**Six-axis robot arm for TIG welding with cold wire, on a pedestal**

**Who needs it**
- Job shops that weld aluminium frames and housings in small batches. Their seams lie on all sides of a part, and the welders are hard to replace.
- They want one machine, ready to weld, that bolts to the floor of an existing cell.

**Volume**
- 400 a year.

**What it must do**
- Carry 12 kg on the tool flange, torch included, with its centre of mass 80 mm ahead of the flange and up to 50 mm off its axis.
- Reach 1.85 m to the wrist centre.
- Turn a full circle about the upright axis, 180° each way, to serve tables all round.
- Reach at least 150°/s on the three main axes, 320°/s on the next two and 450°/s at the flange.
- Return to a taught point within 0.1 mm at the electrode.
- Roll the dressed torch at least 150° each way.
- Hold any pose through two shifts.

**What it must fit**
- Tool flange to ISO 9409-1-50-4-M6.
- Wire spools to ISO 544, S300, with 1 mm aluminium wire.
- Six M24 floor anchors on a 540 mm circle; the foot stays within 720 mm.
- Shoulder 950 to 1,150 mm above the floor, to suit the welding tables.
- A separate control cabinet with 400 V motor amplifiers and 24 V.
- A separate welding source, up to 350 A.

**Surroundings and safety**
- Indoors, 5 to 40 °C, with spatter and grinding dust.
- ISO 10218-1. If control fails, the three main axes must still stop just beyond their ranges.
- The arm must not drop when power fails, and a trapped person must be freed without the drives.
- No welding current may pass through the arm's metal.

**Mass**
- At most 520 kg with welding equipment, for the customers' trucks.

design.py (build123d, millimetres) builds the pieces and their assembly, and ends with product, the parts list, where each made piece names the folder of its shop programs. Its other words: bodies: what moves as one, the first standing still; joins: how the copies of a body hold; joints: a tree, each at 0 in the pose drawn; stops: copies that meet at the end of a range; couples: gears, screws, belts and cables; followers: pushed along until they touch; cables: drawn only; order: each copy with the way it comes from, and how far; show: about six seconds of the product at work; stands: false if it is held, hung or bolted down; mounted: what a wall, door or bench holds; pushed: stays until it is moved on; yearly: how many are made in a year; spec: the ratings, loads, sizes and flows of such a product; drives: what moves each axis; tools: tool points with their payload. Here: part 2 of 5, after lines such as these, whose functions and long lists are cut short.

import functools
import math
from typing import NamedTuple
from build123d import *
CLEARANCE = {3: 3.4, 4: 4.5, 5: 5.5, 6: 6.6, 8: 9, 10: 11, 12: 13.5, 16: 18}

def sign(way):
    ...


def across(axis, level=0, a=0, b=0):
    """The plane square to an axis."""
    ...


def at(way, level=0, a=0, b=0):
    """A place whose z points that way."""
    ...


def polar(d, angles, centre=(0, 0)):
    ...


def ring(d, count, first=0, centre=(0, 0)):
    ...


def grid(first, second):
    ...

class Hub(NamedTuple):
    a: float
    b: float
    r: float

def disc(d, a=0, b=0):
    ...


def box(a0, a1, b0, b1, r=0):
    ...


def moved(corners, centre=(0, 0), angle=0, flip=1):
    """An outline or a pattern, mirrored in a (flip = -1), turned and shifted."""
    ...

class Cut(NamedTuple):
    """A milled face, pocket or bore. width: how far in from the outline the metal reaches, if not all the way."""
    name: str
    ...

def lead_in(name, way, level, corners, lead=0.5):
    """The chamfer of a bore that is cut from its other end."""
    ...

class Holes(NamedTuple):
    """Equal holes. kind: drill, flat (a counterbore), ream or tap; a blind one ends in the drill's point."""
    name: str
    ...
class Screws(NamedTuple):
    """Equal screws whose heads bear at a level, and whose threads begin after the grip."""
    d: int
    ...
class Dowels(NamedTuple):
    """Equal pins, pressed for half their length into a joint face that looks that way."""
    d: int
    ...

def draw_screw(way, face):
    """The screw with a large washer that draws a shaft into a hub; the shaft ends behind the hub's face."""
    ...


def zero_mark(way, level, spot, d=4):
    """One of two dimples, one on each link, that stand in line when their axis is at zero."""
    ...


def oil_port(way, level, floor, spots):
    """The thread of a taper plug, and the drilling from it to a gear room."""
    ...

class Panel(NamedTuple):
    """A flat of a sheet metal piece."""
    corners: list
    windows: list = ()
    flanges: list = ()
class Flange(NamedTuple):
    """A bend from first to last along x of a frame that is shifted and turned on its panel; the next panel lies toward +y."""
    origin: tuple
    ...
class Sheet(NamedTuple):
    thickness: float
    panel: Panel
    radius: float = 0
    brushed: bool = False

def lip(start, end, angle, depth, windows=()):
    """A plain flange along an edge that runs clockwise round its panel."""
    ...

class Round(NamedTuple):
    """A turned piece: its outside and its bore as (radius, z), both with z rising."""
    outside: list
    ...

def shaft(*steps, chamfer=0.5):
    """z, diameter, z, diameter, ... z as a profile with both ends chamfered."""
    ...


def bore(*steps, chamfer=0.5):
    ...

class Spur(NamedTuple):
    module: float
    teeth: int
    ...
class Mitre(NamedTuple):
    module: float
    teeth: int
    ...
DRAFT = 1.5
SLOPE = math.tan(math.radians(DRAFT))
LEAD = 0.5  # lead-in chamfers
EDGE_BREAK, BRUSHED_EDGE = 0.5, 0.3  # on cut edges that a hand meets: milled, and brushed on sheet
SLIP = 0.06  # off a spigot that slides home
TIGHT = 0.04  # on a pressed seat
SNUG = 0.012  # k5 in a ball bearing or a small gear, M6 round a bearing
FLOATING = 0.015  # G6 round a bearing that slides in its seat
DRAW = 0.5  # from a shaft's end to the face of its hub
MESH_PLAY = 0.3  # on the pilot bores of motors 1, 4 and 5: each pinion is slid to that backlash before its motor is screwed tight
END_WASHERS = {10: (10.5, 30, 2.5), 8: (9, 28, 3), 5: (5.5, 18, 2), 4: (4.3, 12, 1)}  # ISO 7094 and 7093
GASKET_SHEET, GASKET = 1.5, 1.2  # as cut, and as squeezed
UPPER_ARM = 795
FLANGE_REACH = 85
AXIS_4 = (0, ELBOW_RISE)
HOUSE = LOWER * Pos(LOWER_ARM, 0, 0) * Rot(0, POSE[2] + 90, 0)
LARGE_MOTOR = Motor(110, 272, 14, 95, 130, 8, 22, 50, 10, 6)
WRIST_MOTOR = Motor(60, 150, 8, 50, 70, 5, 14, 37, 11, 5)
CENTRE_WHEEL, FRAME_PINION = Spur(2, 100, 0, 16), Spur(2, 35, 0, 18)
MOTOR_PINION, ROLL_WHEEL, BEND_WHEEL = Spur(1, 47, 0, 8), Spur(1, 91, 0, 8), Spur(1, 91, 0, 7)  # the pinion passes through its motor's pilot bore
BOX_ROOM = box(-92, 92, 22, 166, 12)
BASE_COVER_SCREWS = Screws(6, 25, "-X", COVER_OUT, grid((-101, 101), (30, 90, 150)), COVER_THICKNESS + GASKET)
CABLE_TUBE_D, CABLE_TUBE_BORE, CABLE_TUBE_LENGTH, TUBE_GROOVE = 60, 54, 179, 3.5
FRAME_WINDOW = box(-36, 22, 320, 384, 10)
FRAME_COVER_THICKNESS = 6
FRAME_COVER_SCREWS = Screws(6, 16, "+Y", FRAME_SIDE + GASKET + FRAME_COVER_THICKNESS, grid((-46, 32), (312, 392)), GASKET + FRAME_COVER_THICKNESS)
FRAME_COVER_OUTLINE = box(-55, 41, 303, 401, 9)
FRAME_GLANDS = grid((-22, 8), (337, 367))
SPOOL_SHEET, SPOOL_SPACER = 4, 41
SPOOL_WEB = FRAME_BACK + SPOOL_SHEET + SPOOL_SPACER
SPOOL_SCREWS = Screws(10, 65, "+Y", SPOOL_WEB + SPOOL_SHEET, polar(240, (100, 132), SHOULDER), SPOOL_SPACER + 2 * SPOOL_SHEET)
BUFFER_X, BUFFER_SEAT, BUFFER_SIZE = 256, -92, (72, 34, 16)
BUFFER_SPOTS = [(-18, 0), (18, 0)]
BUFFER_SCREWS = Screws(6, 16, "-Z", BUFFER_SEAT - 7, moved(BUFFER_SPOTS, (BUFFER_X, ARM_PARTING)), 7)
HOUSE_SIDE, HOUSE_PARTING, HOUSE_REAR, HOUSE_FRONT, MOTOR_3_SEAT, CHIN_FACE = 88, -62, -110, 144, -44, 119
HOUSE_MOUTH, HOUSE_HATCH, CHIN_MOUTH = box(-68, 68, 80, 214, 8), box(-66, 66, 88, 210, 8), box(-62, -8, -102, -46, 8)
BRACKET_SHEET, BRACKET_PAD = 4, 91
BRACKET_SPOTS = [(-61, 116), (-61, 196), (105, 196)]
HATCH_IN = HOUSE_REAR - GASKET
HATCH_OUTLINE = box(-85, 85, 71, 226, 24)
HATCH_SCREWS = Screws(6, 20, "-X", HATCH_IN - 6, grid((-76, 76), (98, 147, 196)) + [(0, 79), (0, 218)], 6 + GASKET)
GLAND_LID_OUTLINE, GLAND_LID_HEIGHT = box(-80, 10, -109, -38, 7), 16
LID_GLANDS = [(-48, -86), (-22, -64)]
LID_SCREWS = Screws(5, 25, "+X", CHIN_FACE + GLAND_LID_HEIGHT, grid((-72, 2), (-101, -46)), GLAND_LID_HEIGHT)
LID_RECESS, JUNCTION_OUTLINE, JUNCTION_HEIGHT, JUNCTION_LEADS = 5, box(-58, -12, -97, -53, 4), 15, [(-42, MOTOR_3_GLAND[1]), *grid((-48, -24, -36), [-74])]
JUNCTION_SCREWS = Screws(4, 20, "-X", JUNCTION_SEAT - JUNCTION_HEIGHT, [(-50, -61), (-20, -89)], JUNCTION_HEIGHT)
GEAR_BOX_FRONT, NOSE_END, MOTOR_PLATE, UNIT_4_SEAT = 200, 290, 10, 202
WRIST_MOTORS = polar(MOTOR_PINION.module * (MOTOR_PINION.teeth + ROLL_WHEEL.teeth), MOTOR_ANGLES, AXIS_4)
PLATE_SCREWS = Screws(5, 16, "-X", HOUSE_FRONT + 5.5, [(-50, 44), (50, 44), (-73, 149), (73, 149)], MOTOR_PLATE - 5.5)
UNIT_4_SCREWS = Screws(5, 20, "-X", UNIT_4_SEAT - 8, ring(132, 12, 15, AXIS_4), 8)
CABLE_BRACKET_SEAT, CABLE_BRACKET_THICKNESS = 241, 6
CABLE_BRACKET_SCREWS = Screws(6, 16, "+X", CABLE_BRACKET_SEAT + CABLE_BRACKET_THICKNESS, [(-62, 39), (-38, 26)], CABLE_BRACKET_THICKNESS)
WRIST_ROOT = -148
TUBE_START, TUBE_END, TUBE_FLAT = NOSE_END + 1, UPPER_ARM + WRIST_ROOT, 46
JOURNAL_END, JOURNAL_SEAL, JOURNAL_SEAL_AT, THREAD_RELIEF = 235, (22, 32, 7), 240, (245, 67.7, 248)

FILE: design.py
FLEXSPLINE_SCREWS = Screws(6, 20, "-X", JOURNAL_END - 7, ring(48, 12), 7)  # at 9 kN each they hold 390 Nm by friction
WRIST_SCREWS = Screws(8, 35, "-X", TUBE_END - 23, grid((-50, 50), (-42, 42)), 23)
WRIST_DOWEL = Dowels(8, 16, "+X", TUBE_END, [(0, -46)])
CENTRING_D, CENTRING_SEAT = 60, 62
UPPER_ARM_CUTS = [
    Cut("wrist face", "+X", TUBE_END + 3, TUBE_END, box(-80, 80, -72, 72, 32)),
    Cut("centring bore", "+X", TUBE_END, TUBE_END - 6, disc(CENTRING_SEAT), 5, True, LEAD),
]
UPPER_ARM_HOLES = [WRIST_SCREWS.seen("+X", TUBE_END).clear(), FLEXSPLINE_SCREWS.tapped(), WRIST_DOWEL.reamed()]
UPPER_ARM_MARK = zero_mark("+Y", 77.5, (TUBE_START + 6, 0))

# Wrist housing: x from the wrist centre
WRIST_ROWS = [(WRIST_ROOT - 3, 65, 57, 22), (-110, 65, 56, 20), (-60, 65, 56, 14), (0, 65, 57, 8)]  # x, half width, half height, corner
WRIST_BARREL, WRIST_CAP_BOSS, WRIST_CAP_FACE, WRIST_CAP_BORE = 120, 76, -82, 66
FORK_GAP, WRIST_FAR_FACE, CROSS_SHAFT = 34, 42, -90
FORK_SLOT = [(70, -70), (70, 70), (-82, 70), (-55, 24, 20), (-55, -24, 20), (-82, -70)]
WRIST_RIB = [(-64, [Hub(-134, 0, 4), Hub(-24, 0, 14)]), (-79, [Hub(-38, 0, 2), Hub(-24, 0, 4)])]
CHEEK_ROOM = [Hub(0, 0, 30), Hub(CROSS_SHAFT, 0, 19)]  # it lightens the near cheek
WRIST_COVER_OUTLINE = [Hub(0, 0, 58.5), (-134, 54.5, 10), (-134, -54.5, 10)]
WRIST_COVER_RIM, WRIST_COVER_TOP = WRIST_FAR_FACE - 2.5, 76
CHEEK_SPOTS, ROOT_SPOTS = polar(105, (-100, -35, 35, 100)), grid([-108], (-48, 48))
WRIST_COVER_SCREWS = Screws(4, 35, "+Y", WRIST_COVER_TOP - 6, CHEEK_SPOTS + ROOT_SPOTS, WRIST_COVER_TOP - 6 - WRIST_FAR_FACE)
WRIST_COVER_DOWELS = Dowels(4, 16, "+Y", WRIST_FAR_FACE, grid([-50], (-48, 48)))
IDLER_SPOT, IDLER_PAD, IDLER_SEAT = (CROSS_SHAFT / 2, 0), 67, WRIST_COVER_TOP - 1.5
UNIT_5_SCREWS = Screws(4, 12, "+Y", WRIST_FAR_FACE + 5, ring(81, 6, 30), 5)
CARTRIDGE_SCREWS = Screws(4, 12, "+Y", WRIST_FAR_FACE + 5, ring(62, 4, 45, (CROSS_SHAFT, 0)), 5)
CROSS_BEARING, SHAFT_BEARING, TILT_BEARING, TUBE_BEARING = (17, 35, 14), (7, 19, 10), (50, 65, 7), (17, 30, 7)
NEAR_BEARING, CARTRIDGE_D, UNIT_5_BODY = -43, 52, 72
WRIST_PLUG, WRIST_PLUG_SEAT = (-112, 0), 50
WRIST_HOUSING_CUTS = [
    Cut("cover face", "+Y", WRIST_FAR_FACE + 3, WRIST_FAR_FACE, box(-135, 72, -72, 72, 11)),
    Cut("reducer pilot", "+Y", WRIST_FAR_FACE, FORK_GAP - 1, disc(UNIT_5_BODY), 5, True, LEAD),
    Cut("cartridge bore", "+Y", WRIST_FAR_FACE, 26, disc(CARTRIDGE_D, CROSS_SHAFT), 5, True, LEAD),
    Cut("tilt bearing seat", "+Y", 1 - FORK_GAP, NEAR_BEARING - 3, disc(TILT_BEARING[1] - SNUG), 5, True),
    Cut("cap face", "-Y", WRIST_CAP_FACE - 2.5, WRIST_CAP_FACE, disc(84), 16),
    Cut("cap bore", "-Y", WRIST_CAP_FACE, -45, disc(WRIST_CAP_BORE), 5, True, LEAD),
    lead_in("tilt bearing seat", "-Y", NEAR_BEARING - 2, disc(TILT_BEARING[1] - SNUG), 0.3),
    Cut("root face", "-X", WRIST_ROOT - 3, WRIST_ROOT, box(-80, 80, -72, 72, 32)),
    Cut("centring bore", "-X", WRIST_ROOT, WRIST_ROOT + 11, disc(CENTRING_D), 5, True, LEAD),
]
WRIST_HOUSING_HOLES = [
    WRIST_SCREWS.seen("-X", WRIST_SCREWS.level - UPPER_ARM).tapped(), UNIT_5_SCREWS.tapped(8), CARTRIDGE_SCREWS.tapped(),
    WRIST_COVER_SCREWS._replace(spots=CHEEK_SPOTS).tapped(8), WRIST_COVER_SCREWS._replace(spots=ROOT_SPOTS).tapped(),
    Holes("grease plug seat", "+Z", 58, [WRIST_PLUG], 22, 58 - WRIST_PLUG_SEAT, "flat", False),
    Holes("grease plug thread", "+Z", WRIST_PLUG_SEAT, [WRIST_PLUG], 10, 16, "tap", fine=1),
    Holes("grease ways", "+Y", WRIST_FAR_FACE, grid([-122], (-28, 28)), 6, 16),
    Holes("equipment thread", "+Z", 56.5, [(-82, 0)], 6, 10, "tap", False),
    WRIST_DOWEL.seen("+X", WRIST_ROOT).mating(), WRIST_COVER_DOWELS.reamed(8), zero_mark("+Z", WRIST_BARREL / 2 - 0.5, (0, -FORK_GAP - 5)),
]

# Covers
HATCH_ROOM, HATCH_TOP = box(-59, 59, 95, 203, 6), -125
ARM_HOUSE_COVER_CUTS = [Cut("joint face", "+X", HATCH_IN + 2.5, HATCH_IN, box(-100, 100, 56, 240, 32), 62)]
ARM_HOUSE_COVER_HOLES = [HATCH_SCREWS.sunk(12, 1.5), HATCH_SCREWS.clear(0, 6)]
WRIST_COVER_CUTS = [Cut("joint face", "-Y", WRIST_FAR_FACE - 2.5, WRIST_FAR_FACE, box(-150, 75, -75, 75, 32), 62), WRIST_COVER_DOWELS.slot()]
WRIST_COVER_HOLES = [
    WRIST_COVER_SCREWS.sunk(8, 6), WRIST_COVER_SCREWS.clear(), WRIST_COVER_DOWELS.locating(),
    Holes("axle pad", "-Y", IDLER_PAD - 2.5, [IDLER_SPOT], 20, 2.5, "flat", False),
    Holes("axle hole", "-Y", IDLER_PAD, [IDLER_SPOT], 8, WRIST_COVER_TOP - IDLER_PAD, "ream"),
    Holes("washer seat", "+Y", WRIST_COVER_TOP, [IDLER_SPOT], 14, WRIST_COVER_TOP - IDLER_SEAT, "flat", False),
]
GLAND_LID_CUTS = [Cut("junction seat", "-Z", 0, LID_RECESS, CHIN_MOUTH)]
GLAND_LID_HOLES = [LID_SCREWS.seen("+Z", GLAND_LID_HEIGHT).clear(), Holes("gland threads", "+Z", GLAND_LID_HEIGHT, LID_GLANDS, 20, GLAND_LID_HEIGHT - LID_RECESS, "tap", fine=1.5),
                   JUNCTION_SCREWS.seen("-Z", LID_RECESS - JUNCTION_HEIGHT).tapped()]
FRAME_COVER = Sheet(FRAME_COVER_THICKNESS, Panel(FRAME_COVER_OUTLINE, [disc(CLEARANCE[6], *p) for p in FRAME_COVER_SCREWS.spots]))
FRAME_COVER_HOLES = [Holes("gland threads", "+Z", FRAME_COVER_THICKNESS, FRAME_GLANDS, 20, FRAME_COVER_THICKNESS, "tap", fine=1.5)]
BASE_GASKET = Sheet(GASKET_SHEET, Panel(box(-108, 108, 12, 176, 6), [BOX_ROOM, *(disc(7, *p) for p in BASE_COVER_SCREWS.spots)]))
FRAME_GASKET = Sheet(GASKET_SHEET, Panel(FRAME_COVER_OUTLINE, [FRAME_WINDOW, *(disc(7, *p) for p in FRAME_COVER_SCREWS.spots)]))
ARM_HOUSE_GASKET = Sheet(GASKET_SHEET, Panel(HATCH_OUTLINE, [HOUSE_HATCH, *(disc(7, *p) for p in HATCH_SCREWS.spots)]))
BUFFER_WEB = BUFFER_SCREWS.grip
BUFFER_SLEEVE = Round(shaft(0, 8, BUFFER_WEB - 1, 16, BUFFER_WEB, chamfer=0), bore(0, CLEARANCE[6], BUFFER_WEB, chamfer=0))  # its collar squeezes the web
BUFFER_HOLES = [Holes("screw pockets", "+Z", BUFFER_SIZE[2], BUFFER_SPOTS, 17, BUFFER_SIZE[2] - BUFFER_WEB, "flat"), Holes("sleeve holes", "+Z", BUFFER_WEB, BUFFER_SPOTS, 7.8, BUFFER_WEB)]

# Gearing of axis 1
CABLE_TUBE = Round(shaft(0, CABLE_TUBE_D + 2 * TIGHT, CABLE_TUBE_LENGTH), bore(0, CABLE_TUBE_BORE, CABLE_TUBE_LENGTH))
CENTRE_WHEEL_AT, CENTRE_WHEEL_WEB, CENTRE_WHEEL_BORE = 256, (4, 12), 68  # the web lies in the middle, so the wheel stays flat in the quench
CENTRE_WHEEL_BLANK = Round(shaft(0, 2 * CENTRE_WHEEL.tip, CENTRE_WHEEL.end, chamfer=0.2),
                           [(84, 0), (78, CENTRE_WHEEL_WEB[0]), *bore(CENTRE_WHEEL_WEB[0], CENTRE_WHEEL_BORE, CENTRE_WHEEL_WEB[1]), (78, CENTRE_WHEEL_WEB[1]), (84, CENTRE_WHEEL.end)])
CENTRE_WHEEL_SCREWS = Screws(6, 20, "+Z", CENTRE_WHEEL_WEB[1], ring(82, 6), CENTRE_WHEEL_WEB[1] - CENTRE_WHEEL_WEB[0])
FRAME_PINION_BLANK = Round(shaft(0, 2 * FRAME_PINION.tip, FRAME_PINION.end, 42, 40, chamfer=0.2), bore(0, LARGE_MOTOR.shaft, 40))
SUN_END = 26  # from the carrier's face
SUN_SCREWS = [Screws(8, 60, "-Z", SUN_END + 9, [(0, 0)], 46), Screws(6, 25, "-Z", SUN_END + 7, [(0, 0)], 15)]
KEY_RISE = {5: 2.3, 6: 2.8}  # DIN 6885 keyway, by the key's width

# Drives of axes 4 to 6 in the arm house
LANTERN_LENGTH, COUPLING = 54, (108, 142)
WAVE_SHAFT_4, ROLL_KEY, DRIVE_TUBE_D, FLAT = 35, 6, 17, 0.5
PINION_LENGTH, ROLL_HUB, BEND_HUB = WRIST_MOTOR.reach - WRIST_MOTOR.shoulder, 12, 14
MOTOR_PINION_BLANK = Round(shaft(0, 2 * MOTOR_PINION.tip, MOTOR_PINION.end, 26, PINION_LENGTH, chamfer=0.2), bore(0, WRIST_MOTOR.shaft, PINION_LENGTH))
ROLL_WHEEL_BLANK = Round(shaft(0, 2 * ROLL_WHEEL.tip, ROLL_WHEEL.end, 50, ROLL_HUB, chamfer=0.2), bore(0, WAVE_SHAFT_4, ROLL_HUB))
CIRCLIP = (33, 41, 1.5)  # DIN 471, shaft 35
BEND_WHEEL_BLANK = Round(shaft(-1, 21, 0, 2 * BEND_WHEEL.tip, BEND_WHEEL.end, 30, BEND_HUB, chamfer=0.2), bore(-1, DRIVE_TUBE_D, BEND_HUB))
BEND_WHEEL_THREAD = Holes("set screw", "+X", 15, [(0, (BEND_WHEEL.end + BEND_HUB) / 2)], 4, 7, "tap")
BEND_WHEEL_AT, ROLL_WHEEL_AT = HOUSE_FRONT + WRIST_MOTOR.shoulder, HOUSE_FRONT + WRIST_MOTOR.reach - MOTOR_PINION.end
WRIST_MOTOR_SCREWS = Screws(5, 16, "-X", HOUSE_FRONT - WRIST_MOTOR.flange, [p for centre in WRIST_MOTORS for p in ring(WRIST_MOTOR.circle, 4, 45, centre)], WRIST_MOTOR.flange)
MOTOR_6_SCREWS = Screws(5, 70, "-X", HOUSE_FRONT - LANTERN_LENGTH - WRIST_MOTOR.flange, ring(WRIST_MOTOR.circle, 4, 45, AXIS_4), LANTERN_LENGTH + WRIST_MOTOR.flange)
MOTOR_PLATE_PLAY = 0.05
MOTOR_PLATE_CUTS = [
    *(Cut("motor pilot", "-Z", 0, MOTOR_PLATE + 0.5, disc(WRIST_MOTOR.pilot + MESH_PLAY, *centre), 0, True, LEAD) for centre in WRIST_MOTORS),
    Cut("lantern pilot", "-Z", 0, 2, disc(WRIST_MOTOR.pilot, *AXIS_4), 0, True, LEAD),
    Cut("bearing seat", "-Z", 2, MOTOR_PLATE + 0.5, disc(TUBE_BEARING[1] + FLOATING, *AXIS_4), 0, True, LEAD),  # the front bearing locates the tube, and this one slides as the arm warms
]
MOTOR_PLATE_HOLES = [
    Holes("motor threads", "+Z", MOTOR_PLATE, WRIST_MOTOR_SCREWS.spots + MOTOR_6_SCREWS.spots, 5, MOTOR_PLATE, "tap"),
    PLATE_SCREWS.seen("-Z", 5.5).sunk(9.5, 5.5), PLATE_SCREWS.seen("-Z", 5.5).clear(),
]
LANTERN_OUTLINE = box(-30, 30, -30, 30, 4)
LANTERN_CUTS = [Cut("motor pilot", "+Z", LANTERN_LENGTH, LANTERN_LENGTH - 4, disc(WRIST_MOTOR.pilot), 0, True, LEAD), Cut("coupling room", "+Z", LANTERN_LENGTH - 4, -2.5, disc(40))]
LANTERN_HOLES = [Holes("M5 clearance", "+Z", LANTERN_LENGTH, ring(WRIST_MOTOR.circle, 4, 45), CLEARANCE[5], LANTERN_LENGTH),
                 Holes("key way to the clamp hub", "+X", 30, [(9, 30)], 8, 16)]
LANTERN_SPIGOT = (WRIST_MOTOR.pilot - SLIP, 1.8)
CENTRING_RING = Round(shaft(0, CENTRING_SEAT + 2 * TIGHT, 6, CENTRING_D - SLIP, 16), bore(0, 27, 16 - TUBE_BEARING[2], TUBE_BEARING[1] - SNUG, 16))
CENTRING_RING_AT = TUBE_END - 6
FRONT_BEARING = CENTRING_RING_AT + CENTRING_RING.inside[2][1]
KEEPER_SCREWS = Screws(4, 8, "+Z", 16 + END_WASHERS[4][2], ring(39, 3), END_WASHERS[4][2], "ISO7380")  # their washers lap over the outer ring

# Gearing in the wrist: z is measured from the mitres' apex.
# Axis 5 runs through the drive tube, the cross tube and the inner row of spur gears to its hollow reducer;
# axis 6 through the shafts inside these, the outer row, and the centre shaft into the tilt body.
TUBE_MITRE = Mitre(1.5, 32, 8, 19.6, 30, 30, DRIVE_TUBE_D)
SMALL_MITRE = Mitre(1.25, 20, 5, 10, 18, 14, 8)
WRIST_GEAR, IDLER, GEAR_ROWS = Spur(1, 32, 0, 6), Spur(1, 58, 0, 6), (52, 60)
IDLER_RING = (8, 12.5, GEAR_ROWS[1] - GEAR_ROWS[0])
THRUST_WASHER, END_PLAY = (10.2, 20, 1.5), 0.1
# Each mitre pair is set to its backlash at assembly: the tubes' pair and the tilt body's by a DIN 988 shim of 0.1 to 1.1 behind one gear,
# then the shafts' pair, and the cross shaft's end play, by the grade of their thrust washers
SHIM = 0.5
TUBE_SHIM, SMALL_SHIM = (TUBE_MITRE.bore + 0.1, 24, SHIM), (SMALL_MITRE.bore + 0.1, 14, SHIM)
FAR_BEARING, GEAR_FACE, CENTRE_BEARING = WRIST_FAR_FACE + 5, GEAR_ROWS[1] + WRIST_GEAR.end, SMALL_MITRE.back + SHAFT_BEARING[2]
TUBE_SEAT_D, SEAT_D, CENTRE_SEAT_D = DRIVE_TUBE_D + SNUG, SMALL_MITRE.bore + SNUG, SHAFT_BEARING[0] + SNUG / 2
JOURNAL_D = 9.97  # e6, in bushes that are H7 once pressed in
BUSH, MIDDLE_BUSH, BUSH_BORE = (13, 16), (12, 15), 10.01  # with the middle bush the drive shaft whirls above 8,700 rpm, twice its top speed
MITRE_SCREW, GEAR_SCREW, CENTRE_SCREW, AXLE_SCREW = draw_screw("-Z", SMALL_MITRE.front), draw_screw("+Z", GEAR_FACE), draw_screw("-Z", -CENTRE_BEARING), draw_screw("+Z", IDLER_SEAT)

# Along the upper arm: front bearing, spacer, shim and mitre stand against the tube's shoulder, which sets the depth of the mesh
APEX_AT = UPPER_ARM + CROSS_SHAFT
DRIVE_TUBE_AT, DRIVE_TUBE_END, DRIVE_TUBE_BORE, DRIVE_SHAFT_AT = HOUSE_FRONT + MOTOR_PLATE - TUBE_BEARING[2], APEX_AT - TUBE_MITRE.front, 11.8, 127
MIDDLE_BUSH_AT = DRIVE_TUBE_AT + 150  # as deep as a reamer reaches
SEAL_CONE = (1.5, 15)  # rise and angle: it opens the journal seal's lip as the tube goes in
DRIVE_TUBE_STEPS = shaft(DRIVE_TUBE_AT, TUBE_SEAT_D, BEND_WHEEL_AT + BEND_HUB, JOURNAL_SEAL[0], FRONT_BEARING, TUBE_SEAT_D, DRIVE_TUBE_END)
DRIVE_TUBE_CONE = [(JOURNAL_SEAL[0] / 2, FRONT_BEARING - SEAL_CONE[0] / math.tan(math.radians(SEAL_CONE[1]))), (JOURNAL_SEAL[0] / 2 - SEAL_CONE[0], FRONT_BEARING)]
DRIVE_TUBE = Round([*DRIVE_TUBE_STEPS[:4], *DRIVE_TUBE_CONE, *DRIVE_TUBE_STEPS[5:]], bore(DRIVE_TUBE_AT, DRIVE_TUBE_BORE, DRIVE_TUBE_END, chamfer=0))
DRIVE_TUBE_FLATS = [(BEND_WHEEL_AT + BEND_WHEEL.end, BEND_WHEEL_AT + BEND_HUB), (APEX_AT - TUBE_MITRE.back - DRAW, DRIVE_TUBE_END + 1)]
BUSH_SEATS = [
    Holes("way to the middle bush", "-Z", DRIVE_TUBE_AT, [(0, 0)], 12.5, MIDDLE_BUSH_AT - DRIVE_TUBE_AT, through=False),
    Holes("middle bush seat", "-Z", MIDDLE_BUSH_AT, [(0, 0)], *MIDDLE_BUSH, "ream"),
    *(Holes("bush seat", way, level, [(0, 0)], *BUSH, "ream") for way, level in (("-Z", DRIVE_TUBE_AT), ("+Z", DRIVE_TUBE_END))),
]
MITRE_SPACER_LENGTH = APEX_AT - TUBE_MITRE.back - SHIM - FRONT_BEARING - TUBE_BEARING[2]
MITRE_SPACER = Round(shaft(0, 21, MITRE_SPACER_LENGTH, chamfer=0.3), bore(0, DRIVE_TUBE_D + 0.1, MITRE_SPACER_LENGTH, chamfer=0.3))
DRIVE_SHAFT = Round(shaft(DRIVE_SHAFT_AT, JOURNAL_D, APEX_AT - SMALL_MITRE.back, SEAT_D, APEX_AT - SMALL_MITRE.front - DRAW))
DRIVE_SHAFT_FLATS, DRIVE_SHAFT_THREADS = [(APEX_AT - SMALL_MITRE.back, APEX_AT - SMALL_MITRE.front)], [draw_screw("+Z", APEX_AT - SMALL_MITRE.front).tapped()]

# Across the wrist
CROSS_TUBE = Round(shaft(TUBE_MITRE.front, TUBE_SEAT_D, TUBE_MITRE.back, 21, FAR_BEARING - CROSS_BEARING[2], TUBE_SEAT_D, GEAR_ROWS[1] - THRUST_WASHER[2] - END_PLAY),
                   bore(TUBE_MITRE.front, BUSH[0], GEAR_ROWS[1] - THRUST_WASHER[2] - END_PLAY, chamfer=0.3))
CROSS_TUBE_END = CROSS_TUBE.outside[-1][1]
CROSS_TUBE_FLATS = [(TUBE_MITRE.front, TUBE_MITRE.back), (FAR_BEARING, CROSS_TUBE_END)]
INNER_SHAFT = Round(shaft(SMALL_MITRE.front + DRAW, SEAT_D, SMALL_MITRE.back, JOURNAL_D, GEAR_ROWS[1], SEAT_D, GEAR_FACE - DRAW))
INNER_SHAFT_FLATS, INNER_SHAFT_THREADS = [(SMALL_MITRE.front, SMALL_MITRE.back), (GEAR_ROWS[1], GEAR_FACE + 1)], [MITRE_SCREW.tapped(), GEAR_SCREW.tapped()]
# The trunnion's bearing alone locates the centre shaft: its gear stands 1.6 clear of the wave generator of axis 5.
CENTRE_SHAFT = Round(shaft(DRAW - CENTRE_BEARING, CENTRE_SEAT_D, DRAW - SMALL_MITRE.back, SEAT_D, -SMALL_MITRE.front, JOURNAL_D, GEAR_ROWS[1], SEAT_D, GEAR_FACE - DRAW))
CENTRE_SHAFT_FLATS, CENTRE_SHAFT_THREADS = [(DRAW - SMALL_MITRE.back, -SMALL_MITRE.front), INNER_SHAFT_FLATS[1]], [CENTRE_SCREW.tapped(), GEAR_SCREW.tapped()]
IDLER_AXLE = Round(shaft(FAR_BEARING + 1.5, 12, IDLER_PAD - 2 * IDLER_RING[2], SEAT_D, IDLER_SEAT - DRAW))
THRUST_LIP = 2  # outboard of the bearing, where the mitres push it
CARTRIDGE = Round(shaft(32, CARTRIDGE_D - SLIP, WRIST_FAR_FACE, 72, FAR_BEARING, 42, FAR_BEARING + THRUST_LIP), bore(32, CROSS_BEARING[1] - SNUG, FAR_BEARING, 30, FAR_BEARING + THRUST_LIP))
CARTRIDGE_HOLES = [CARTRIDGE_SCREWS.seen("+Z", FAR_BEARING, moved(CARTRIDGE_SCREWS.spots, (-CROSS_SHAFT, 0))).clear()]

# Tilt body: the same screws hold its trunnion and fasten it to the reducer, and are reached under the side cap
TILT_SIDE, TILT_NOSE, TILT_BORE, UNIT_5_FACE, UNIT_6_FACE = 32, 48, 30, 18, 70
TRUNNION_END, TRUNNION_PILOT, TRUNNION_SEAT = 1 - NEAR_BEARING, TILT_BORE - SLIP / 2, TILT_BEARING[0] + SNUG
TRUNNION = Round(shaft(SMALL_MITRE.back, TRUNNION_PILOT, TILT_SIDE, 54, -NEAR_BEARING - TILT_BEARING[2], TRUNNION_SEAT, TRUNNION_END),
                 bore(SMALL_MITRE.back, SHAFT_BEARING[1] - SNUG, CENTRE_BEARING, 16, TRUNNION_END))
SIDE_CAP = Round(shaft(0, WRIST_CAP_BORE + 2 * TIGHT, 8, 70, 10))
TILT_OUTLINE = [Hub(0, 0, 52), (TILT_NOSE, -32, 2), (TILT_NOSE, 32, 2)]
TILT_SCREWS = Screws(5, 70, "-Y", -TRUNNION_END, polar(40, (70, 110, 150, -150, -110, -70)), TRUNNION_END + UNIT_5_FACE)
TRUNNION_HOLES = [TILT_SCREWS.seen("+Z", TRUNNION_END).clear(0, TRUNNION_END - TILT_SIDE), Holes("jacking threads", "+Z", TRUNNION_END, ring(40, 2), 5, TRUNNION_END - TILT_SIDE, "tap")]
UNIT_6_SCREWS = Screws(3, 25, "+X", TILT_NOSE + 19, ring(55, 8, 22.5), 19)
TILT_BODY_CUTS = [
    Cut("reducer recess", "+Y", TILT_SIDE, UNIT_5_FACE + 2, disc(UNIT_5_BODY + 2)),
    Cut("output pilot", "+Y", UNIT_5_FACE + 2, UNIT_5_FACE, disc(50), 0, True, LEAD),
    Cut("trunnion bore", "+Y", UNIT_5_FACE, -TILT_SIDE - 0.5, disc(TILT_BORE), 0, True),
    lead_in("trunnion bore", "-Y", -TILT_SIDE, disc(TILT_BORE)),
    Cut("reducer 6 pilot", "+X", TILT_NOSE, 40, disc(32), 0, True, LEAD),
    Cut("gear room", "+X", 40, 0, disc(29)),
]
TILT_PORT = oil_port("-X", -TILT_OUTLINE[0].r, -14, [(-10, 0)])
TILT_BODY_HOLES = [TILT_SCREWS.seen("+Y", UNIT_5_FACE).clear(0, UNIT_5_FACE + TILT_SIDE), UNIT_6_SCREWS.tapped()]
TILT_JIG_HOLES = [*TILT_PORT, zero_mark("+Z", TILT_OUTLINE[0].r, (0, 5 - TILT_SIDE))]

# Strain wave units as case, output and wave generator, along their joints' axes
UNIT_4 = (Round(shaft(187, 62, UNIT_4_SCREWS.level, 142, UNIT_4_SEAT, 120 - SLIP, 221), bore(187, 40.1, UNIT_4_SEAT, 82.1, 221)),
          Round(shaft(203, 82, 231, 62, JOURNAL_END, JOURNAL_SEAL[1] - SLIP / 3, JOURNAL_END + 4, chamfer=0.3), bore(203, 80, FLEXSPLINE_SCREWS.level, 26, JOURNAL_END + 4, chamfer=0.3)),
          Round(shaft(ROLL_WHEEL_AT - 3.2, WAVE_SHAFT_4, ROLL_WHEEL_AT - CIRCLIP[2], CIRCLIP[0], ROLL_WHEEL_AT, WAVE_SHAFT_4 + SNUG, ROLL_WHEEL_AT + ROLL_HUB, 40, 203, 79.9, 218),
                bore(ROLL_WHEEL_AT - 3.2, JOURNAL_SEAL[0] + 2, 218)))
UNIT_5_HOLLOW = 24  # through it an anvil backs the wave generator while its bush and gear are pressed
UNIT_5 = (Round(shaft(21, UNIT_5_BODY - SLIP, WRIST_FAR_FACE, 90, FAR_BEARING), bore(21, 50.1, 22.95, 62.1, 30.05, 50.9, 43, 22.1, FAR_BEARING)),
          Round(shaft(UNIT_5_FACE, 50 - SLIP, 23, 62, 30), bore(UNIT_5_FACE, UNIT_5_HOLLOW, 30)),
          Round(shaft(30.05, 50.8, 42.95, 22, FAR_BEARING, TUBE_SEAT_D, CROSS_TUBE_END), bore(30.05, 12, CROSS_TUBE_END - BUSH[1], BUSH[0], CROSS_TUBE_END, chamfer=0.3)))
UNIT_6 = (Round(shaft(45, 32 - SLIP, TILT_NOSE, 62, UNIT_6_SCREWS.level), bore(45, 14.1, 50, 42, 57.95, 49.1, 64.05, 40.1, UNIT_6_SCREWS.level)),
          Round(shaft(58, 49, 64, 40 - SLIP, UNIT_6_FACE)),
          Round(shaft(SMALL_MITRE.front + DRAW, SEAT_D, SMALL_MITRE.back + SHIM, 14, 50.05, 41.9, 57.95)))
UNIT_6_FLATS = [(SMALL_MITRE.front, SMALL_MITRE.back + SHIM)]
UNIT_6_MARK = zero_mark("+Y", 31, (0, UNIT_6_SCREWS.level - 4))

# Tool flange to ISO 9409-1-50-4-M6, and the torch: z from the flange's face
FLANGE_BACK, FLANGE_RECESS = UNIT_6_FACE - FLANGE_REACH, 6
PINNED_PILOT = 0.03  # F7 in a pilot bore that has a dowel beside it, so that both go home on the bought unit
TOOL_FLANGE = Round(shaft(FLANGE_BACK - 2, 48, FLANGE_BACK + 1, 63, 0), bore(FLANGE_BACK - 2, 40 + PINNED_PILOT, FLANGE_BACK, 12, -FLANGE_RECESS, 31.5, 0))
FLANGE_SCREWS = Screws(4, 12, "+Z", FLANGE_BACK + 4.5, ring(22, 6), 4.5)  # their heads lie under the floor of the recess
OUTPUT_DOWEL, FLANGE_DOWEL = Dowels(4, 10, "-Z", FLANGE_BACK, [(0, 16)]), Dowels(6, 12, "+Z", 0, [(25, 0)])
ADAPTER_SCREWS = Screws(6, 12, "+Z", 5, ring(50, 4, 45), 5)
TOOL_FLANGE_HOLES = [FLANGE_SCREWS.sunk(8, -FLANGE_RECESS - FLANGE_SCREWS.level), FLANGE_SCREWS.clear(), ADAPTER_SCREWS.tapped(), FLANGE_DOWEL.reamed(), OUTPUT_DOWEL.reamed()]
FLANGE_MARK = zero_mark("-X", -31.5, (0, -10))
SENSOR_AT, SENSOR_END, SENSOR_PILOT, SENSOR_PLUG = 12, 72, 20, (6, 64, 58)
TORCH_ADAPTER = Round(shaft(1 - FLANGE_RECESS, 31.5 - SLIP, 0, 66, SENSOR_AT), bore(1 - FLANGE_RECESS, SENSOR_PILOT + PINNED_PILOT, SENSOR_AT))
SENSOR_SCREWS = Screws(4, 12, "+Z", SENSOR_AT + 5, ring(56, 4, 18), 5)
SENSOR_DOWEL, HOLDER_DOWELS = Dowels(4, 10, "+Z", SENSOR_AT, [(-27, 4)]), Dowels(4, 16, "+Z", SENSOR_END, grid([0], (-17, 17)))

TORCH_ADAPTER_HOLES = [ADAPTER_SCREWS.sunk(11, SENSOR_AT - 5), ADAPTER_SCREWS.clear(), SENSOR_SCREWS.tapped(SENSOR_AT), FLANGE_DOWEL.seen("+Z", SENSOR_AT).reamed(SENSOR_AT), SENSOR_DOWEL.reamed()]
TORCH_OFFSET, TORCH_D, TORCH_NECK, TORCH_TOP, TORCH_TIP = 80, 28, 18, 30, 305
# Only the torch's core is live: a sleeve 4 thick parts it from the neck's shell and from the wire guide.
TORCH_CORE, TORCH_SHELL, HEAT_SHIELD = 10, (136, 182), (242, 248)
TORCH_CLAMP_AT, TORCH_CLAMP_SIZE, TORCH_CLAMP_GAP = 102, (20, 48, 32), 1
HOLDER_FACE = TORCH_OFFSET - TORCH_CLAMP_GAP / 2
HOLDER_OUTLINE = [(-22, SENSOR_END, 1), (30, SENSOR_END, 4), (58, TORCH_CLAMP_AT, 11), (HOLDER_FACE, TORCH_CLAMP_AT, 1), (HOLDER_FACE, 134, 1), (46, 134, 3), (46, 110, 12), (20, 82, 12), (-22, 82, 3)]
HOLDER_SCREWS = Screws(5, 20, "+Z", SENSOR_END + 10, grid((-10, 10), (-10, 10)), 10)
TORCH_CLAMP_SCREWS = Screws(5, 30, "+X", TORCH_OFFSET + TORCH_CLAMP_SIZE[0], grid((-19, 19), [TORCH_CLAMP_AT + 16]), TORCH_CLAMP_SIZE[0] + TORCH_CLAMP_GAP / 2)
HOLDER_SIDE_SCREWS = Screws(4, 8, "-Y", -TORCH_CLAMP_SIZE[1] / 2, grid([60], (113, 127)), 0)
TORCH_HOLDER_CUTS = [Cut("torch seat", "+Z", 134, 96, disc(TORCH_D, TORCH_OFFSET)), HOLDER_DOWELS.slot(HOLDER_SCREWS.grip + 0.5)]
TORCH_HOLDER_HOLES = [HOLDER_SCREWS.seen("-Z", SENSOR_END).clear(), HOLDER_DOWELS.locating(HOLDER_SCREWS.grip), TORCH_CLAMP_SCREWS.tapped(), HOLDER_SIDE_SCREWS.tapped()]
GUIDE_BLOCK_AT, GUIDE_BLOCK_HEIGHT, GUIDE_OFFSET, GUIDE_D, GUIDE_WALL = 192, 48, 26, 5, 1.5
# Each wire conduit butts on a shoulder in its connector, whose collet grips it; at the torch, the guide tube ends in the connector's stem.
CONDUIT_D, CONDUIT_SEAT, CONNECTOR_LENGTH, TORCH_CLAMP_NOSE = 7, 3, 22, 10
# The filler wire is part of the welding circuit. The connectors' stems and the conduit holder insulate it from the arm, so no current passes the bearings
CONNECTOR_STEM, CONNECTOR_COLLAR, CONNECTOR_NECK = 12, 5, (9, 11)  # the neck's diameter and end
CONDUIT_INSULATOR = Round(shaft(-CONNECTOR_STEM, 10, 0, 11, CONNECTOR_COLLAR, *CONNECTOR_NECK, chamfer=0.3),
                          bore(-CONNECTOR_STEM, GUIDE_D + 0.1, 0.5, GUIDE_D - 2 * GUIDE_WALL, CONDUIT_SEAT, CONDUIT_D, CONNECTOR_NECK[1], chamfer=0.3))
CONDUIT_CONNECTOR = Round(shaft(CONNECTOR_COLLAR, 11, 9, 13, CONNECTOR_LENGTH), bore(CONNECTOR_COLLAR, *CONNECTOR_NECK, CONDUIT_D, CONNECTOR_LENGTH, chamfer=0.3))
TORCH_CLAMP_HALF = [(TORCH_CLAMP_GAP / 2, TORCH_CLAMP_SIZE[1] / 2, 0), (25, TORCH_CLAMP_SIZE[1] / 2, 6), (36, 8, 10)]
TORCH_CLAMP_OUTLINE = TORCH_CLAMP_HALF + [(x, -y, r) for x, y, r in TORCH_CLAMP_HALF[::-1]]
TORCH_CLAMP_CUTS = [Cut("torch seat", "+Z", TORCH_CLAMP_SIZE[2], -0.5, disc(TORCH_D)), Cut("screw face", "+Z", TORCH_CLAMP_SIZE[2], TORCH_CLAMP_NOSE, box(TORCH_CLAMP_SIZE[0], 44, -36, 36, 11))]
TORCH_CLAMP_HOLES = [TORCH_CLAMP_SCREWS.seen("+X", TORCH_CLAMP_SIZE[0], moved(TORCH_CLAMP_SCREWS.spots, (0, -TORCH_CLAMP_AT))).clear(0, TORCH_CLAMP_SIZE[0]),
                     Holes("connector thread", "-Z", 0, [(GUIDE_OFFSET, 0)], 10, TORCH_CLAMP_NOSE, "tap", fine=1)]
GUIDE_BLOCK_OUTLINE = box(-16, 36, -12, 12, 3)
GUIDE_SET_SCREWS = [("+X", GUIDE_OFFSET + GUIDE_D / 2 + 6, 8), ("+X", GUIDE_OFFSET + GUIDE_D / 2 + 6, 40), ("-X", -TORCH_NECK / 2 - 6, 24)]  # way, level, z
GUIDE_BLOCK_HOLES = [
    Holes("torch bore", "+Z", GUIDE_BLOCK_HEIGHT, [(0, 0)], TORCH_NECK + 0.1, GUIDE_BLOCK_HEIGHT),
    Holes("guide bore", "+Z", GUIDE_BLOCK_HEIGHT, [(GUIDE_OFFSET, 0)], GUIDE_D + 0.1, GUIDE_BLOCK_HEIGHT),
    Holes("guide set screws", "+X", 36, [(0, z) for way, _, z in GUIDE_SET_SCREWS if way == "+X"], 4, 10, "tap", False),
    Holes("sight holes", "+X", 36, grid([0], (22, 31)), 2.5, 10, through=False),
    Holes("side hole", "-Y", -12, [(17, 7)], 5, 4, through=False),
    Holes("torch set screw", "-X", -16, [(0, z) for way, _, z in GUIDE_SET_SCREWS if way == "-X"], 4, 8, "tap"),
]
GUIDE_TUBE_AT, GUIDE_TUBE_PATH = TORCH_CLAMP_AT, (156, 28, 30, 26)  # straight, angle, radius, straight

# Wire feeder on its bracket, in the arm house's coordinates
BRACKET_TOP, BRACKET_BEND, BRACKET_SLOPE, BRACKET_REAR, BRACKET_FRONT = 273, 6, 44, -165, 242
BRACKET_HALF = BRACKET_PAD - BRACKET_BEND - BRACKET_SLOPE * math.cos(math.radians(45))
BRACKET_EAVES = BRACKET_TOP - BRACKET_BEND - BRACKET_SLOPE * math.sin(math.radians(45))
BRACKET_SIDE = [(BRACKET_REAR, BRACKET_EAVES), (-90, 192, 20), (-82, 102, 22), (53, 102, 30), (127, 186, 15), (177, 184, 15), (BRACKET_FRONT, BRACKET_EAVES)]
BRACKET_WINDOW = [(-38, 138, 14), (38, 136, 14), (88, 188, 14), (84, 217, 14), (-38, 217, 14)]


def bracket_wing(flip):
    """One slope of the feeder bracket and the side plate below it."""
    def hung(corners):
        return [(flip * x, BRACKET_EAVES - z, *r) for x, z, *r in corners]
    first, last = sorted((flip * BRACKET_REAR, flip * BRACKET_FRONT))
    side = Panel(hung(BRACKET_SIDE), [hung(BRACKET_WINDOW), *(disc(CLEARANCE[8], *p) for p in hung(BRACKET_SPOTS))])
    slots = [[Hub(flip * x, BRACKET_SLOPE / 2, 7) for x in ends] for ends in ((-118, -84), (-40, 70))]
    slope = Panel(box(first, last, 0, BRACKET_SLOPE), slots, [Flange((0, BRACKET_SLOPE), 0, first, last, -45, side)])
    return Flange((0, flip * BRACKET_HALF), 90 - 90 * flip, first, last, -45, slope)


INSULATOR_OUTLINE, INSULATOR, CASE_SHEET = box(-250, 241, -84, 84, 10), 10, 2
FEEDER_X, FEEDER_FLOOR = 32, BRACKET_TOP + BRACKET_SHEET + INSULATOR
FEEDER = HOUSE * Pos(FEEDER_X, 0, FEEDER_FLOOR)
INSULATOR_WASHER = (6.4, 18, 1.6)  # ISO 7093
INSULATOR_SCREWS = Screws(6, 25, "+Z", FEEDER_FLOOR + INSULATOR_WASHER[2], grid((-150, 222), (-34, 34)), INSULATOR_WASHER[2] + INSULATOR + BRACKET_SHEET)
FEEDER_SCREWS = Screws(5, 12, "+Z", FEEDER_FLOOR + CASE_SHEET, grid((-90, 154), (-66, 66)), CASE_SHEET)  # they end in the board, so the case is insulated from the arm
HOSE_BLOCK, HOSE_D = (-200, 0), 28
WATER_TAILS, TAIL_END, TAIL_LEAN = [(-276, -22), (-306, 22)], 170, 9
# Up to the clamp on the frame the hose pack is 2.5 m long: a bight on the floor pays out as axis 1 swings half a turn either way
HOSE_PLUG_D, HOSE_HEADING, HOSE_BIGHT = 50, 120, (800, 1250, 135)  # from, to, radius
HOSE_BLOCK_SCREWS = Screws(6, 25, "+Z", INSULATOR_SCREWS.level, moved([(0, -22), (0, 22)], HOSE_BLOCK), INSULATOR_WASHER[2] + INSULATOR)
FEEDER_BRACKET = Sheet(BRACKET_SHEET, Panel(box(BRACKET_REAR, BRACKET_FRONT, -BRACKET_HALF, BRACKET_HALF), [disc(CLEARANCE[6], *p) for p in INSULATOR_SCREWS.spots],
                                            [bracket_wing(1), bracket_wing(-1)]), BRACKET_BEND, brushed=True)
WIRE_DRIVE_SPOTS = grid((30, 115), (-34, -18))
INSULATOR_HOLES = [Holes("M6 clearance", "+Z", INSULATOR, INSULATOR_SCREWS.spots + HOSE_BLOCK_SCREWS.spots, CLEARANCE[6], INSULATOR, "flat"),
                   Holes("room for clinch nuts", "+Z", INSULATOR, moved(WIRE_DRIVE_SPOTS, (FEEDER_X, 0)), 10, INSULATOR, "flat"),
                   FEEDER_SCREWS.seen("+Z", INSULATOR + CASE_SHEET).tapped(INSULATOR)]

# Feeder case: from the middle of its floor
CASE_END, CASE_SIDE, CASE_TOP, CASE_BEND, CASE_SEAM, WIRE_LINE = 165, 80, 208, 2, -55, (0, 100)
CASE_CORNER = CASE_BEND + CASE_SHEET
CASE_WALL = CASE_SIDE - CASE_SHEET - CASE_CORNER
CASE_SPOTS = grid((-150, 150), (40, 166))
PANEL_FACE, FITTING_HOLE = CASE_END + CASE_SHEET, 16.5
CASE_SCREWS = [*(Screws(5, 8, way, sign(way) * CASE_SIDE, CASE_SPOTS, CASE_SHEET, "ISO7380") for way in ("-Y", "+Y")),
               Screws(5, 8, "+X", PANEL_FACE, grid((-34, 34), (13, 194)), CASE_SHEET, "ISO7380")]
CASE_SLOT, CASE_GRIP = [Hub(0, 33, 3), Hub(0, 64, 3)], box(-10, 62, 154, 180, 4)
CLINCH_HOLE = 6.4
HINGES = (-120, 120)
HINGE_SPOTS = grid((-16, 16), (-11, 11))
HINGE_SCREWS = Screws(4, 10, "+Z", CASE_TOP + 4, [p for x in HINGES for p in moved(HINGE_SPOTS, (x, CASE_SEAM))], 4 + CASE_SHEET, "ISO7380")
GAS_NIPPLE, TORCH_SOCKET, CONTROL_PLUG = (0, 138), (48, 38), (-45, 40)  # the first two are spare while it feeds cold wire
WIRE_DRIVE_SCREWS = Screws(5, 10, "+Z", CASE_SHEET + 5, WIRE_DRIVE_SPOTS, 5)
WIRE_D = 1
FEED_ROLL = (52, WIRE_LINE[1] - 15 - WIRE_D / 2)


def case_wall(flip, fittings, openings=()):
    """An end of the feeder case, with a return on each side."""
    high = CASE_TOP - CASE_SHEET - CASE_CORNER - 0.5
    returns = [lip((-CASE_WALL, 6), (-CASE_WALL, high - 6), 90, 20), lip((CASE_WALL, high - 6), (CASE_WALL, 6), 90, 20)]
    windows = [moved(corners, (0, -CASE_CORNER), flip=-flip) for corners in (*(disc(FITTING_HOLE, *spot) for spot in fittings), *openings)]
    wall = Panel(box(-CASE_WALL, CASE_WALL, 0, high), windows, returns)
    return Flange((flip * (CASE_END - CASE_CORNER), 0), -90 * flip, -CASE_WALL, CASE_WALL, 90, wall)


FEEDER_CASE = Sheet(CASE_SHEET, Panel(box(CASE_CORNER - CASE_END, CASE_END - CASE_CORNER, 2.5 - CASE_SIDE, CASE_SIDE - 2.5), [disc(CLEARANCE[5], x - FEEDER_X, y) for x, y in FEEDER_SCREWS.spots],
                                      [case_wall(1, (WIRE_LINE, GAS_NIPPLE, TORCH_SOCKET), (CASE_SLOT, CASE_GRIP)), case_wall(-1, (WIRE_LINE, CONTROL_PLUG))]), CASE_BEND, brushed=True)
FEEDER_CASE_HOLES = [Holes("clinch nuts", s.way, s.level - sign(s.way) * s.grip, s.spots, CLINCH_HOLE, CASE_SHEET) for s in (*CASE_SCREWS, WIRE_DRIVE_SCREWS)]
FEEDER_PANEL = Sheet(CASE_SHEET, Panel(box(-CASE_WALL, CASE_WALL, 5, 202, 4), [*(disc(FITTING_HOLE, *p) for p in (WIRE_LINE, GAS_NIPPLE, TORCH_SOCKET)), CASE_SLOT, CASE_GRIP,
                                                                               *(disc(CLEARANCE[5], *p) for p in CASE_SCREWS[2].spots)]))
CASE_SKIRT = Panel([(-CASE_END, 0), (CASE_END, 0), (CASE_END, CASE_TOP - CASE_CORNER - 1, 4), (-CASE_END, CASE_TOP - CASE_CORNER - 1, 4)], [disc(6, x, CASE_TOP - CASE_CORNER - z) for x, z in CASE_SPOTS])
FEEDER_SIDE = Sheet(CASE_SHEET, Panel(box(-CASE_END, CASE_END, CASE_CORNER - CASE_SIDE, CASE_SEAM - 0.5), [disc(CLEARANCE[4], *p) for p in HINGE_SCREWS.spots if p[1] < CASE_SEAM],
                                      [Flange((0, CASE_CORNER - CASE_SIDE), 180, -CASE_END, CASE_END, -90, CASE_SKIRT)]), CASE_BEND, brushed=True)
FEEDER_LID = Sheet(CASE_SHEET, Panel(box(-CASE_END, CASE_END, CASE_SEAM + 0.5, CASE_SIDE - CASE_CORNER), [disc(CLEARANCE[4], *p) for p in HINGE_SCREWS.spots if p[1] > CASE_SEAM],
                                     [Flange((0, CASE_SIDE - CASE_CORNER), 0, -CASE_END, CASE_END, -90, CASE_SKIRT)]), CASE_BEND, brushed=True)

# Harness bracket under the gear housing
ELBOW_CLAMP = ((-54, -16), -50)
CABLE_BRACKET = Sheet(CABLE_BRACKET_THICKNESS, Panel([(-80, 52, 5), (-56, 48, 5), (-27, 32, 5), (-27, -48, 5), (-80, -48, 5)], [disc(CLEARANCE[6], *p) for p in CABLE_BRACKET_SCREWS.spots]))
CABLE_BRACKET_HOLES = [Holes("clamp thread", "+Z", CABLE_BRACKET_THICKNESS, [ELBOW_CLAMP[0]], 6, CABLE_BRACKET_THICKNESS, "tap")]

# Spool holder: from the spool's centre
SPOOL_CENTRE, SPOOL_D, SPOOL_WIDTH, SPOOL_BORE = (0, 636), 300, 100, 50.5  # ISO 544, S300: 100 to 103 wide, bore 50.5 to 53
SPOOL_MOUNT = [disc(CLEARANCE[10], x - SPOOL_CENTRE[0], z - SPOOL_CENTRE[1]) for x, z in SPOOL_SCREWS.spots]
SPOOL_FOOT_OUTLINE = [(-77, -1, 6), (43, 56), (107, -22), (140, -66, 8), (140, -90, 8), (60, -118, 8), (-37, -104, 8)]
SPOOL_FOOT = Sheet(SPOOL_SHEET, Panel(SPOOL_FOOT_OUTLINE, [[Hub(-44, -22, 16), (-2, -8, 60), Hub(30, 17, 16), (-20, 20, 70)], *SPOOL_MOUNT], [lip(*SPOOL_FOOT_OUTLINE[1:3], -90, 22)]), SPOOL_SHEET)
SPOOL_ARM_OUTLINE = [(-61, 10), (-101, 175), (-51, 200), (135, -2), (148, -72, 8), (138, -94, 8), (58, -120, 8), (-36, -50, 8)]
CONDUIT_HOLDER, CONDUIT_TILT = (-71, 167), -15
SPOOL_ARM_SCREWS = Screws(10, 25, "-Y", SPOOL_WEB, moved([(0, 0), CONDUIT_HOLDER], SPOOL_CENTRE), SPOOL_SHEET, "ISO4017")
SPOOL_LIP_HOLES, SPOOL_LIP_LINE = ([37, 129], [], [128]), 17  # along and up each lip, for a spool cover
SPOOL_LIPS = [lip(*SPOOL_ARM_OUTLINE[k:k + 2], 90, 28, [disc(5, x, SPOOL_LIP_LINE) for x in holes]) for k, holes in enumerate(SPOOL_LIP_HOLES)]
SPOOL_ARM = Sheet(SPOOL_SHEET, Panel(SPOOL_ARM_OUTLINE, [disc(CLEARANCE[10]), disc(CLEARANCE[10], *CONDUIT_HOLDER), *SPOOL_MOUNT], SPOOL_LIPS), SPOOL_SHEET, brushed=True)
SPOOL_FRONT_LIP = Pos(*SPOOL_LIPS[2].origin) * Rot(0, 0, SPOOL_LIPS[2].heading)
SPOOL_LIP_SCREW = Screws(6, 10, "+Y", 2 * SPOOL_SHEET, [(200, 2 * SPOOL_SHEET + SPOOL_LIP_LINE)], 0, "ISO7380")
SPOOL_SPACER_SLEEVE = Round(shaft(0, 24, SPOOL_SPACER), bore(0, CLEARANCE[10], SPOOL_SPACER, chamfer=0))
# The brake: a spring presses the cap's felt on the spool with 28 to 35 N, and a pin keeps the cap from turning
SPOOL_COLLAR, SPOOL_FELT, SPOOL_STEM, SPOOL_CAP_THICKNESS = 12, (52, 78, 5), 23.5, 8
SPOOL_SPRING = {"wire": 2, "outer": 28, "active_coils": 4, "free_length": 37, "fitted_length": 25}
SPOOL_SIDE = SPOOL_COLLAR + SPOOL_WIDTH
SPOOL_SPRING_AT = SPOOL_SIDE + SPOOL_FELT[2] + SPOOL_CAP_THICKNESS
SPOOL_AXLE_LENGTH = SPOOL_SPRING_AT + SPOOL_SPRING["fitted_length"]
SPOOL_AXLE = Round(shaft(0, 68, SPOOL_COLLAR, SPOOL_BORE - 0.3, SPOOL_SIDE, SPOOL_STEM, SPOOL_AXLE_LENGTH, chamfer=1))
SPOOL_CAP = Round(shaft(0, 78, SPOOL_CAP_THICKNESS, chamfer=1), bore(0, SPOOL_STEM + 0.2, SPOOL_CAP_THICKNESS))
SPOOL_DOWEL = Dowels(6, 24, "+Z", SPOOL_SIDE, [(18, 0)])
SPOOL_CAP_HOLE = Holes("pin hole", "+Z", SPOOL_CAP_THICKNESS, SPOOL_DOWEL.spots, SPOOL_DOWEL.d + 0.2, SPOOL_CAP_THICKNESS)
SPOOL_CAP_SCREW = Screws(10, 20, "+Z", SPOOL_AXLE_LENGTH + END_WASHERS[10][2], [(0, 0)], END_WASHERS[10][2])
SPOOL_AXLE_HOLES = [SPOOL_CAP_SCREW.tapped(), SPOOL_DOWEL.reamed(), SPOOL_ARM_SCREWS.seen("-Z", -SPOOL_SHEET, [(0, 0)]).tapped()]
CONDUIT_SPOT, CONDUIT_HOLDER_OUTLINE, CONDUIT_HOLDER_HEIGHT = (24, -32), box(-12, 34, -12, 12, 3), 44
CONDUIT_HOLDER_HOLES = [SPOOL_ARM_SCREWS.seen("+Z", SPOOL_SHEET, [(0, 0)]).tapped(),
                        Holes("connector thread", "+Y", 12, [CONDUIT_SPOT], 10, CONNECTOR_STEM + 2, "tap", False, 1), Holes("wire inlet", "+Y", 12, [CONDUIT_SPOT], GUIDE_D, 24)]


# ---------------------------------------------------------------- features
# Each of these works on the part that is being built.

def arcs(corners, inset=0):
    """An outline, anticlockwise, as (start, middle, end, centre, radius) of each corner; hollow corners have a negative radius."""
    pairs = list(zip(corners, corners[1:] + corners[:1]))
    if sum(p[0] * q[1] - q[0] * p[1] for p, q in pairs) < -1e-6:
        return arcs(corners[::-1], inset)
    headings = []
    for p, q in pairs:
        step = (p.r if isinstance(p, Hub) else 0) - (q.r if isinstance(q, Hub) else 0)
        headings.append(math.atan2(q[1] - p[1], q[0] - p[0]) + math.asin(step / math.dist(p[:2], q[:2])))
    found = []
    for k, corner in enumerate(corners):
        before = headings[k - 1]
        turn = (headings[k] - before) % math.tau
        if not isinstance(corner, Hub) and turn > math.pi:
            turn -= math.tau
        normals = [Vector(math.sin(before + turn * f), -math.cos(before + turn * f)) for f in (0, 0.5, 1)]
        if isinstance(corner, Hub):
            centre, radius = Vector(*corner[:2]), corner.r - inset
        else:
            side = math.copysign(1, turn)
            radius = side * max(corner[2] - side * inset, 0.5) if any(corner[2:]) else 0
            centre = Vector(*corner[:2]) - normals[1] * ((inset + radius) / math.cos(turn / 2))
        found.append((*(centre + n * radius for n in normals), centre, radius))
    return found


def outline(corners, inset=0):
    """The face inside an outline."""
    if len(corners) == 1:
        return Face(Wire.make_circle(corners[0].r - inset, Plane((*corners[0][:2], 0))))
    rounds, edges = arcs(corners, inset), []
    for (start, middle, end, _, radius), following in zip(rounds, rounds[1:] + rounds[:1]):
        if radius:
            edges.append(Edge.make_three_point_arc(start, middle, end))
        edges.append(Edge.make_line(end, following[0]))
    return Face(Wire(edges))


def prism(axis, corners, start, end, mode=Mode.ADD, inset=0):
    return extrude(across(axis, min(start, end)) * outline(corners, inset), abs(end - start), dir=[k == axis for k in "XYZ"], mode=mode)


def rod(axis, d, start, end, a=0, b=0, mode=Mode.ADD):
    prism(axis, disc(d, a, b), start, end, mode)


def turned(axis, profile, a=0, b=0, mode=Mode.ADD):
    """Revolves an outline of (radius, level)."""
    place = Plane(at("+" + axis, 0, a, b))
    return revolve(place.location * (Plane.XZ * outline(profile)), Axis(place.origin, place.z_dir), mode=mode)


def lofted(axis, rows, mode=Mode.ADD, ruled=True):
    """Lofts rows of (level, outline) or (level, outline, inset)."""
    loft([across(axis, level) * outline(*rest) for level, *rest in rows], ruled=ruled, mode=mode)


def drafted(axis, corners, start, end, parting, edges=(0, 0), mode=Mode.ADD):
    """A cast body that has its outline at the parting and draft away from it; edges: the radii round its two ends."""
    levels = sorted({start, end, min(max(parting, start), end)})
    with BuildPart() as body:
        lofted(axis, [(level, corners, SLOPE * abs(level - parting)) for level in levels])
        for index, radius in zip((0, -1), edges):
            if radius:
                fillet(body.faces().sort_by(getattr(Axis, axis))[index].edges(), radius)
    add(body.part, mode=mode)


def milled(cuts):
    tools = []
    for cut in cuts:
        if cut.top != cut.floor:
            tools.append(prism(cut.way[1], cut.corners, cut.top, cut.floor, Mode.PRIVATE))
        if cut.lead:
            a, b, r = cut.corners[0]
            below = cut.top - sign(cut.way) * cut.lead
            tools.append(turned(cut.way[1], [(0, cut.top), (r + cut.lead, cut.top), (r, below), (0, below)], a, b, Mode.PRIVATE))
    if tools:
        add(tools, mode=Mode.SUBTRACT)


def broken(rims):
    for rim in rims:
        axis, foot = rim.way[1], rim.level - sign(rim.way) * 2 * EDGE_BREAK
        with BuildPart(mode=Mode.PRIVATE) as waste:
            prism(axis, rim.corners, rim.level, foot, inset=rim.inset - 2 * EDGE_BREAK)
            lofted(axis, [(rim.level, rim.corners, rim.inset + EDGE_BREAK), (foot, rim.corners, rim.inset - EDGE_BREAK)], Mode.SUBTRACT)
            if not rim.closed:
                prism(axis, [Hub(*rim.corners[end], 4 * EDGE_BREAK) for end in (0, -1)], rim.level, foot, Mode.SUBTRACT)
        add(waste.part, mode=Mode.SUBTRACT)


def drilled(patterns, places=(Location(),)):
    tools = []
    for holes in patterns:
        pilot, deep = holes.pilot
        profile = [(0, 0), (holes.d / 2, 0), (holes.d / 2, -holes.depth)]
        if holes.through or holes.kind == "flat":
            profile.append((0, -holes.depth))
        else:
            profile += [(pilot / 2, -holes.depth), (pilot / 2, -deep)] * (deep > holes.depth) + [(0, -deep - pilot / 2 * math.tan(math.radians(20)))]
        hole = turned("Z", profile, mode=Mode.PRIVATE)
        tools += [place * at(holes.way, holes.level, *spot) * hole for place, spot in grid(places, holes.spots)]
    if tools:
        add(tools, mode=Mode.SUBTRACT)


def blended(part, radius, where=lambda middle: True):
    """Fillets the edges that the last feature made, as far as where(middle of the edge) holds."""
    fillet([edge for edge in part.edges(Select.NEW) if where(edge @ 0.5)], radius)


def folded(sheet, place=Location(), panel=None):
    """A sheet metal piece: each panel, the bends along it, and the panels beyond them."""
    root, panel, t = [Location()] * bool(panel), panel or sheet.panel, sheet.thickness
    bends = [Pos(*flange.origin) * Rot(0, 0, flange.heading) for flange in panel.flanges]
    face = Face(outline(panel.corners).outer_wire(), [outline(window).outer_wire() for window in panel.windows])
    with BuildPart(mode=Mode.PRIVATE) as plate:
        extrude(face, t, dir=(0, 0, 1))
        if sheet.brushed:
            cut = [edge for edge in plate.faces().filter_by(Axis.Z).edges() if not edge.is_closed]
            chamfer([edge for edge in cut if all(abs(Plane(bend).to_local_coords(edge @ 0.5).Y) > 1e-3 for bend in root + bends)], BRUSHED_EDGE)
    add(place * plate.part)
    for flange, bend in zip(panel.flanges, bends):
        edge = place * bend
        height = t + sheet.radius if flange.angle > 0 else -sheet.radius
        pivot = Plane(edge * Pos(0, 0, height))
        revolve(edge * (Plane.XZ * outline(box(flange.first, flange.last, 0, t))), Axis(pivot.origin, pivot.x_dir * flange.angle), abs(flange.angle))
        folded(sheet, pivot.location * Rot(flange.angle, 0, 0) * Pos(0, 0, -height), flange.panel)


def arm_section(x, half_width, half_height, corner):
    """A section of the upper arm or wrist, from round to nearly square, with draft from y = 0."""
    lean = math.radians(DRAFT)
    corner = min(corner, half_height - 0.5)
    a = half_width - corner
    b = half_height - a * SLOPE - corner / math.cos(lean)
    edges = []
    for sy, sz in ((1, 1), (-1, 1), (-1, -1), (1, -1)):
        points = [(x, sy * (a + corner * math.cos(t)), sz * (b + corner * math.sin(t))) for t in (0, math.pi / 4, math.pi / 2 - lean)]
        edges += [Edge.make_three_point_arc(*points), Edge.make_line(points[2], (x, 0, sz * half_height))]
    edges += [Edge.make_line((x, y, -b), (x, y, b)) for y in (-half_width, half_width)]
    return Face(Wire(edges))
